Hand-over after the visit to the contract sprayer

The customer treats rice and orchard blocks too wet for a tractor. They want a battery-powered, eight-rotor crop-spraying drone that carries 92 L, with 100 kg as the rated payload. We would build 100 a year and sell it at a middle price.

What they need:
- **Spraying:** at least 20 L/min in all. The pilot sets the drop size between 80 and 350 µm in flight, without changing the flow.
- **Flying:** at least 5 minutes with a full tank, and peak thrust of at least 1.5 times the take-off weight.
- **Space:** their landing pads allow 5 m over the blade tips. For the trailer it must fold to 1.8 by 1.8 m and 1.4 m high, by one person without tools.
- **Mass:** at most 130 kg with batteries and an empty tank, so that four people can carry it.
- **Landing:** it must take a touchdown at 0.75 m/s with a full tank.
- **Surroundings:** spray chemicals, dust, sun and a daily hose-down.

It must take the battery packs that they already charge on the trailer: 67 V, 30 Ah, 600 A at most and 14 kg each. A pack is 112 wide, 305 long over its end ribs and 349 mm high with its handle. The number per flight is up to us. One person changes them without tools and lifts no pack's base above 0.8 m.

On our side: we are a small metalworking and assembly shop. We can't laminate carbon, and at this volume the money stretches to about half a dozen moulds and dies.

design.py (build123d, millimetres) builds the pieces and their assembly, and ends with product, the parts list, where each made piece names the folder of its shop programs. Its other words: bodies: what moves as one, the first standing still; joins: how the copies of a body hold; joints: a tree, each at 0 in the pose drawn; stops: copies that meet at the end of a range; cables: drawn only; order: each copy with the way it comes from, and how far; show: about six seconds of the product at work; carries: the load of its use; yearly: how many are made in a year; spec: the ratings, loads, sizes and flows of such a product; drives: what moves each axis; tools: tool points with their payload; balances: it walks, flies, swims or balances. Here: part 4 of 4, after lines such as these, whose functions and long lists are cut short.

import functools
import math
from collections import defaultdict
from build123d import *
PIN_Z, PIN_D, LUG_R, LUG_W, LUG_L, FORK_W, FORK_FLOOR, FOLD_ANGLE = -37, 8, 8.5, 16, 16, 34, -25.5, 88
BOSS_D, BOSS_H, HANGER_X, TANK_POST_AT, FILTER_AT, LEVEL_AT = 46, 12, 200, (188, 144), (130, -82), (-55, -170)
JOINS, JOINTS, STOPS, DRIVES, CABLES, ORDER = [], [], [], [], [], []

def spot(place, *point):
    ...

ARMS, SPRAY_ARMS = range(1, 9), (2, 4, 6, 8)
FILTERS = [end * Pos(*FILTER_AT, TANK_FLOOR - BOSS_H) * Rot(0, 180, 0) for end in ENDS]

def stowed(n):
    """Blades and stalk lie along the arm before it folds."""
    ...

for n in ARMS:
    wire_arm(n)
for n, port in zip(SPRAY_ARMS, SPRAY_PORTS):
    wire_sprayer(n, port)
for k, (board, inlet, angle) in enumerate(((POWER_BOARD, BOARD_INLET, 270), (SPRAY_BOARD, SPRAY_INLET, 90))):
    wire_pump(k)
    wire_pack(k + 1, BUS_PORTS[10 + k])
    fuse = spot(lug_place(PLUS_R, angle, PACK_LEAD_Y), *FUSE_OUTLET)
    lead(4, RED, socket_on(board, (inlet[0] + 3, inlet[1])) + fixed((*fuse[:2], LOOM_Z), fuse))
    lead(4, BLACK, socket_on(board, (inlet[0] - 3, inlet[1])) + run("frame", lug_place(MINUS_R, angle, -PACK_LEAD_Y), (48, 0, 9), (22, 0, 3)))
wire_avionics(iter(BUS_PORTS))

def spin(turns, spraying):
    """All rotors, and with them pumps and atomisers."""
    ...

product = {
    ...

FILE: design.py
    # 67 V rail: two 18S 30 Ah packs in parallel, each through its own fuse, 35 mm2 leads and a 300 A anti-spark connector
    #   onto the two bus rings; 420 A in loaded hover, 1020 A for seconds.
    #   Each pack reports charge, current, cell voltages and temperature through its connector's data pins;
    #   a divider on the power board also gives the flight controller the rail's voltage.
    # Rotors: rings, with a 150 A fuse per arm on the plus ring -> 2 x 16 mm2 in each arm -> speed controller (52 A hover, 128 A peak)
    #   -> three phase leads -> stator.
    #   All five end in 6 mm bullet plugs at the controller, which pass the bushes and the root's seal.
    #   A rotor lifts 260 N at 1860 rpm and 15 N m, and 470 N at 2500 rpm and 28 N m.
    #   No encoder or brake; each controller has its own lead (PWM, telemetry, ground) from the flight controller.
    #   A braided sleeve holds each arm's bundle together through the fold; it is not drawn
    # 67 V spray rail, 24 A: 30 A fuse on the plus ring -> 4 mm2 -> spray board, with a switched and fused three-core outlet
    #   for each pump (2.3 A) and atomiser (4.8 A), and an input for each flow meter; one lead to the flight controller.
    #   The switch starts softly, in 0.06 to 0.3 s, and cuts at once.
    #   A disc takes 0.17 N m to throw 6 L/min at 15000 rpm.
    # 12 V rails, 2.3 A in all: 10 A fuse on the plus ring -> power board's three converters, each behind its own fuse and diode
    #   -> a fuse for each port. The flight controller has two ports, on different converters and different buses.
    #   CAN 1 stays in the hub: receiver, radio, compass. CAN 2, 250 kbit/s, goes outside: three radars, level sensor, both packs.
    #   The camera takes 12 V from the board and sends its video to the radio by Ethernet.
    #   Coaxial leads join the six aerials to radio and receiver.
    # Stop: the handset disarms the controllers and the spray board's switch; pulling both connectors isolates the machine.
    # Liquid, twice: sump -> filter -> pump -> flow meter -> manifold under the hub -> two arms -> anti-drip nozzles -> discs.
    #   No hose enters the hub. The breather on the tank's roof lets air out in filling and in while spraying.
    "cables": CABLES,
    "order": ORDER,
    "show": [
        {"move": spin(1, 0), "seconds": 1},
        {"move": spin(6, 6), "seconds": 3, "steady": True},
        {"move": {k: v for n in ARMS for k, v in {**stowed(n), f"safety {n}": 30}.items()}, "seconds": 1},
        {"move": {f"latch {n}": 60 for n in ARMS}, "seconds": 0.5},
        {"move": {f"fold {n}": FOLD_ANGLE for n in ARMS}, "seconds": 1.5},
    ],
    "carries": [{"on": ["Tank-1"], "newtons": 980}],
    "spec": {"grams": 102000, "volts": 67, "watts": 27000,
             "flows": [{"of": "water", "in": spot(place, 0, 0, -BOSS_H - 2), "out": spot(place, 0, -37, 18), "bore": 8} for place in FILTERS]},
}
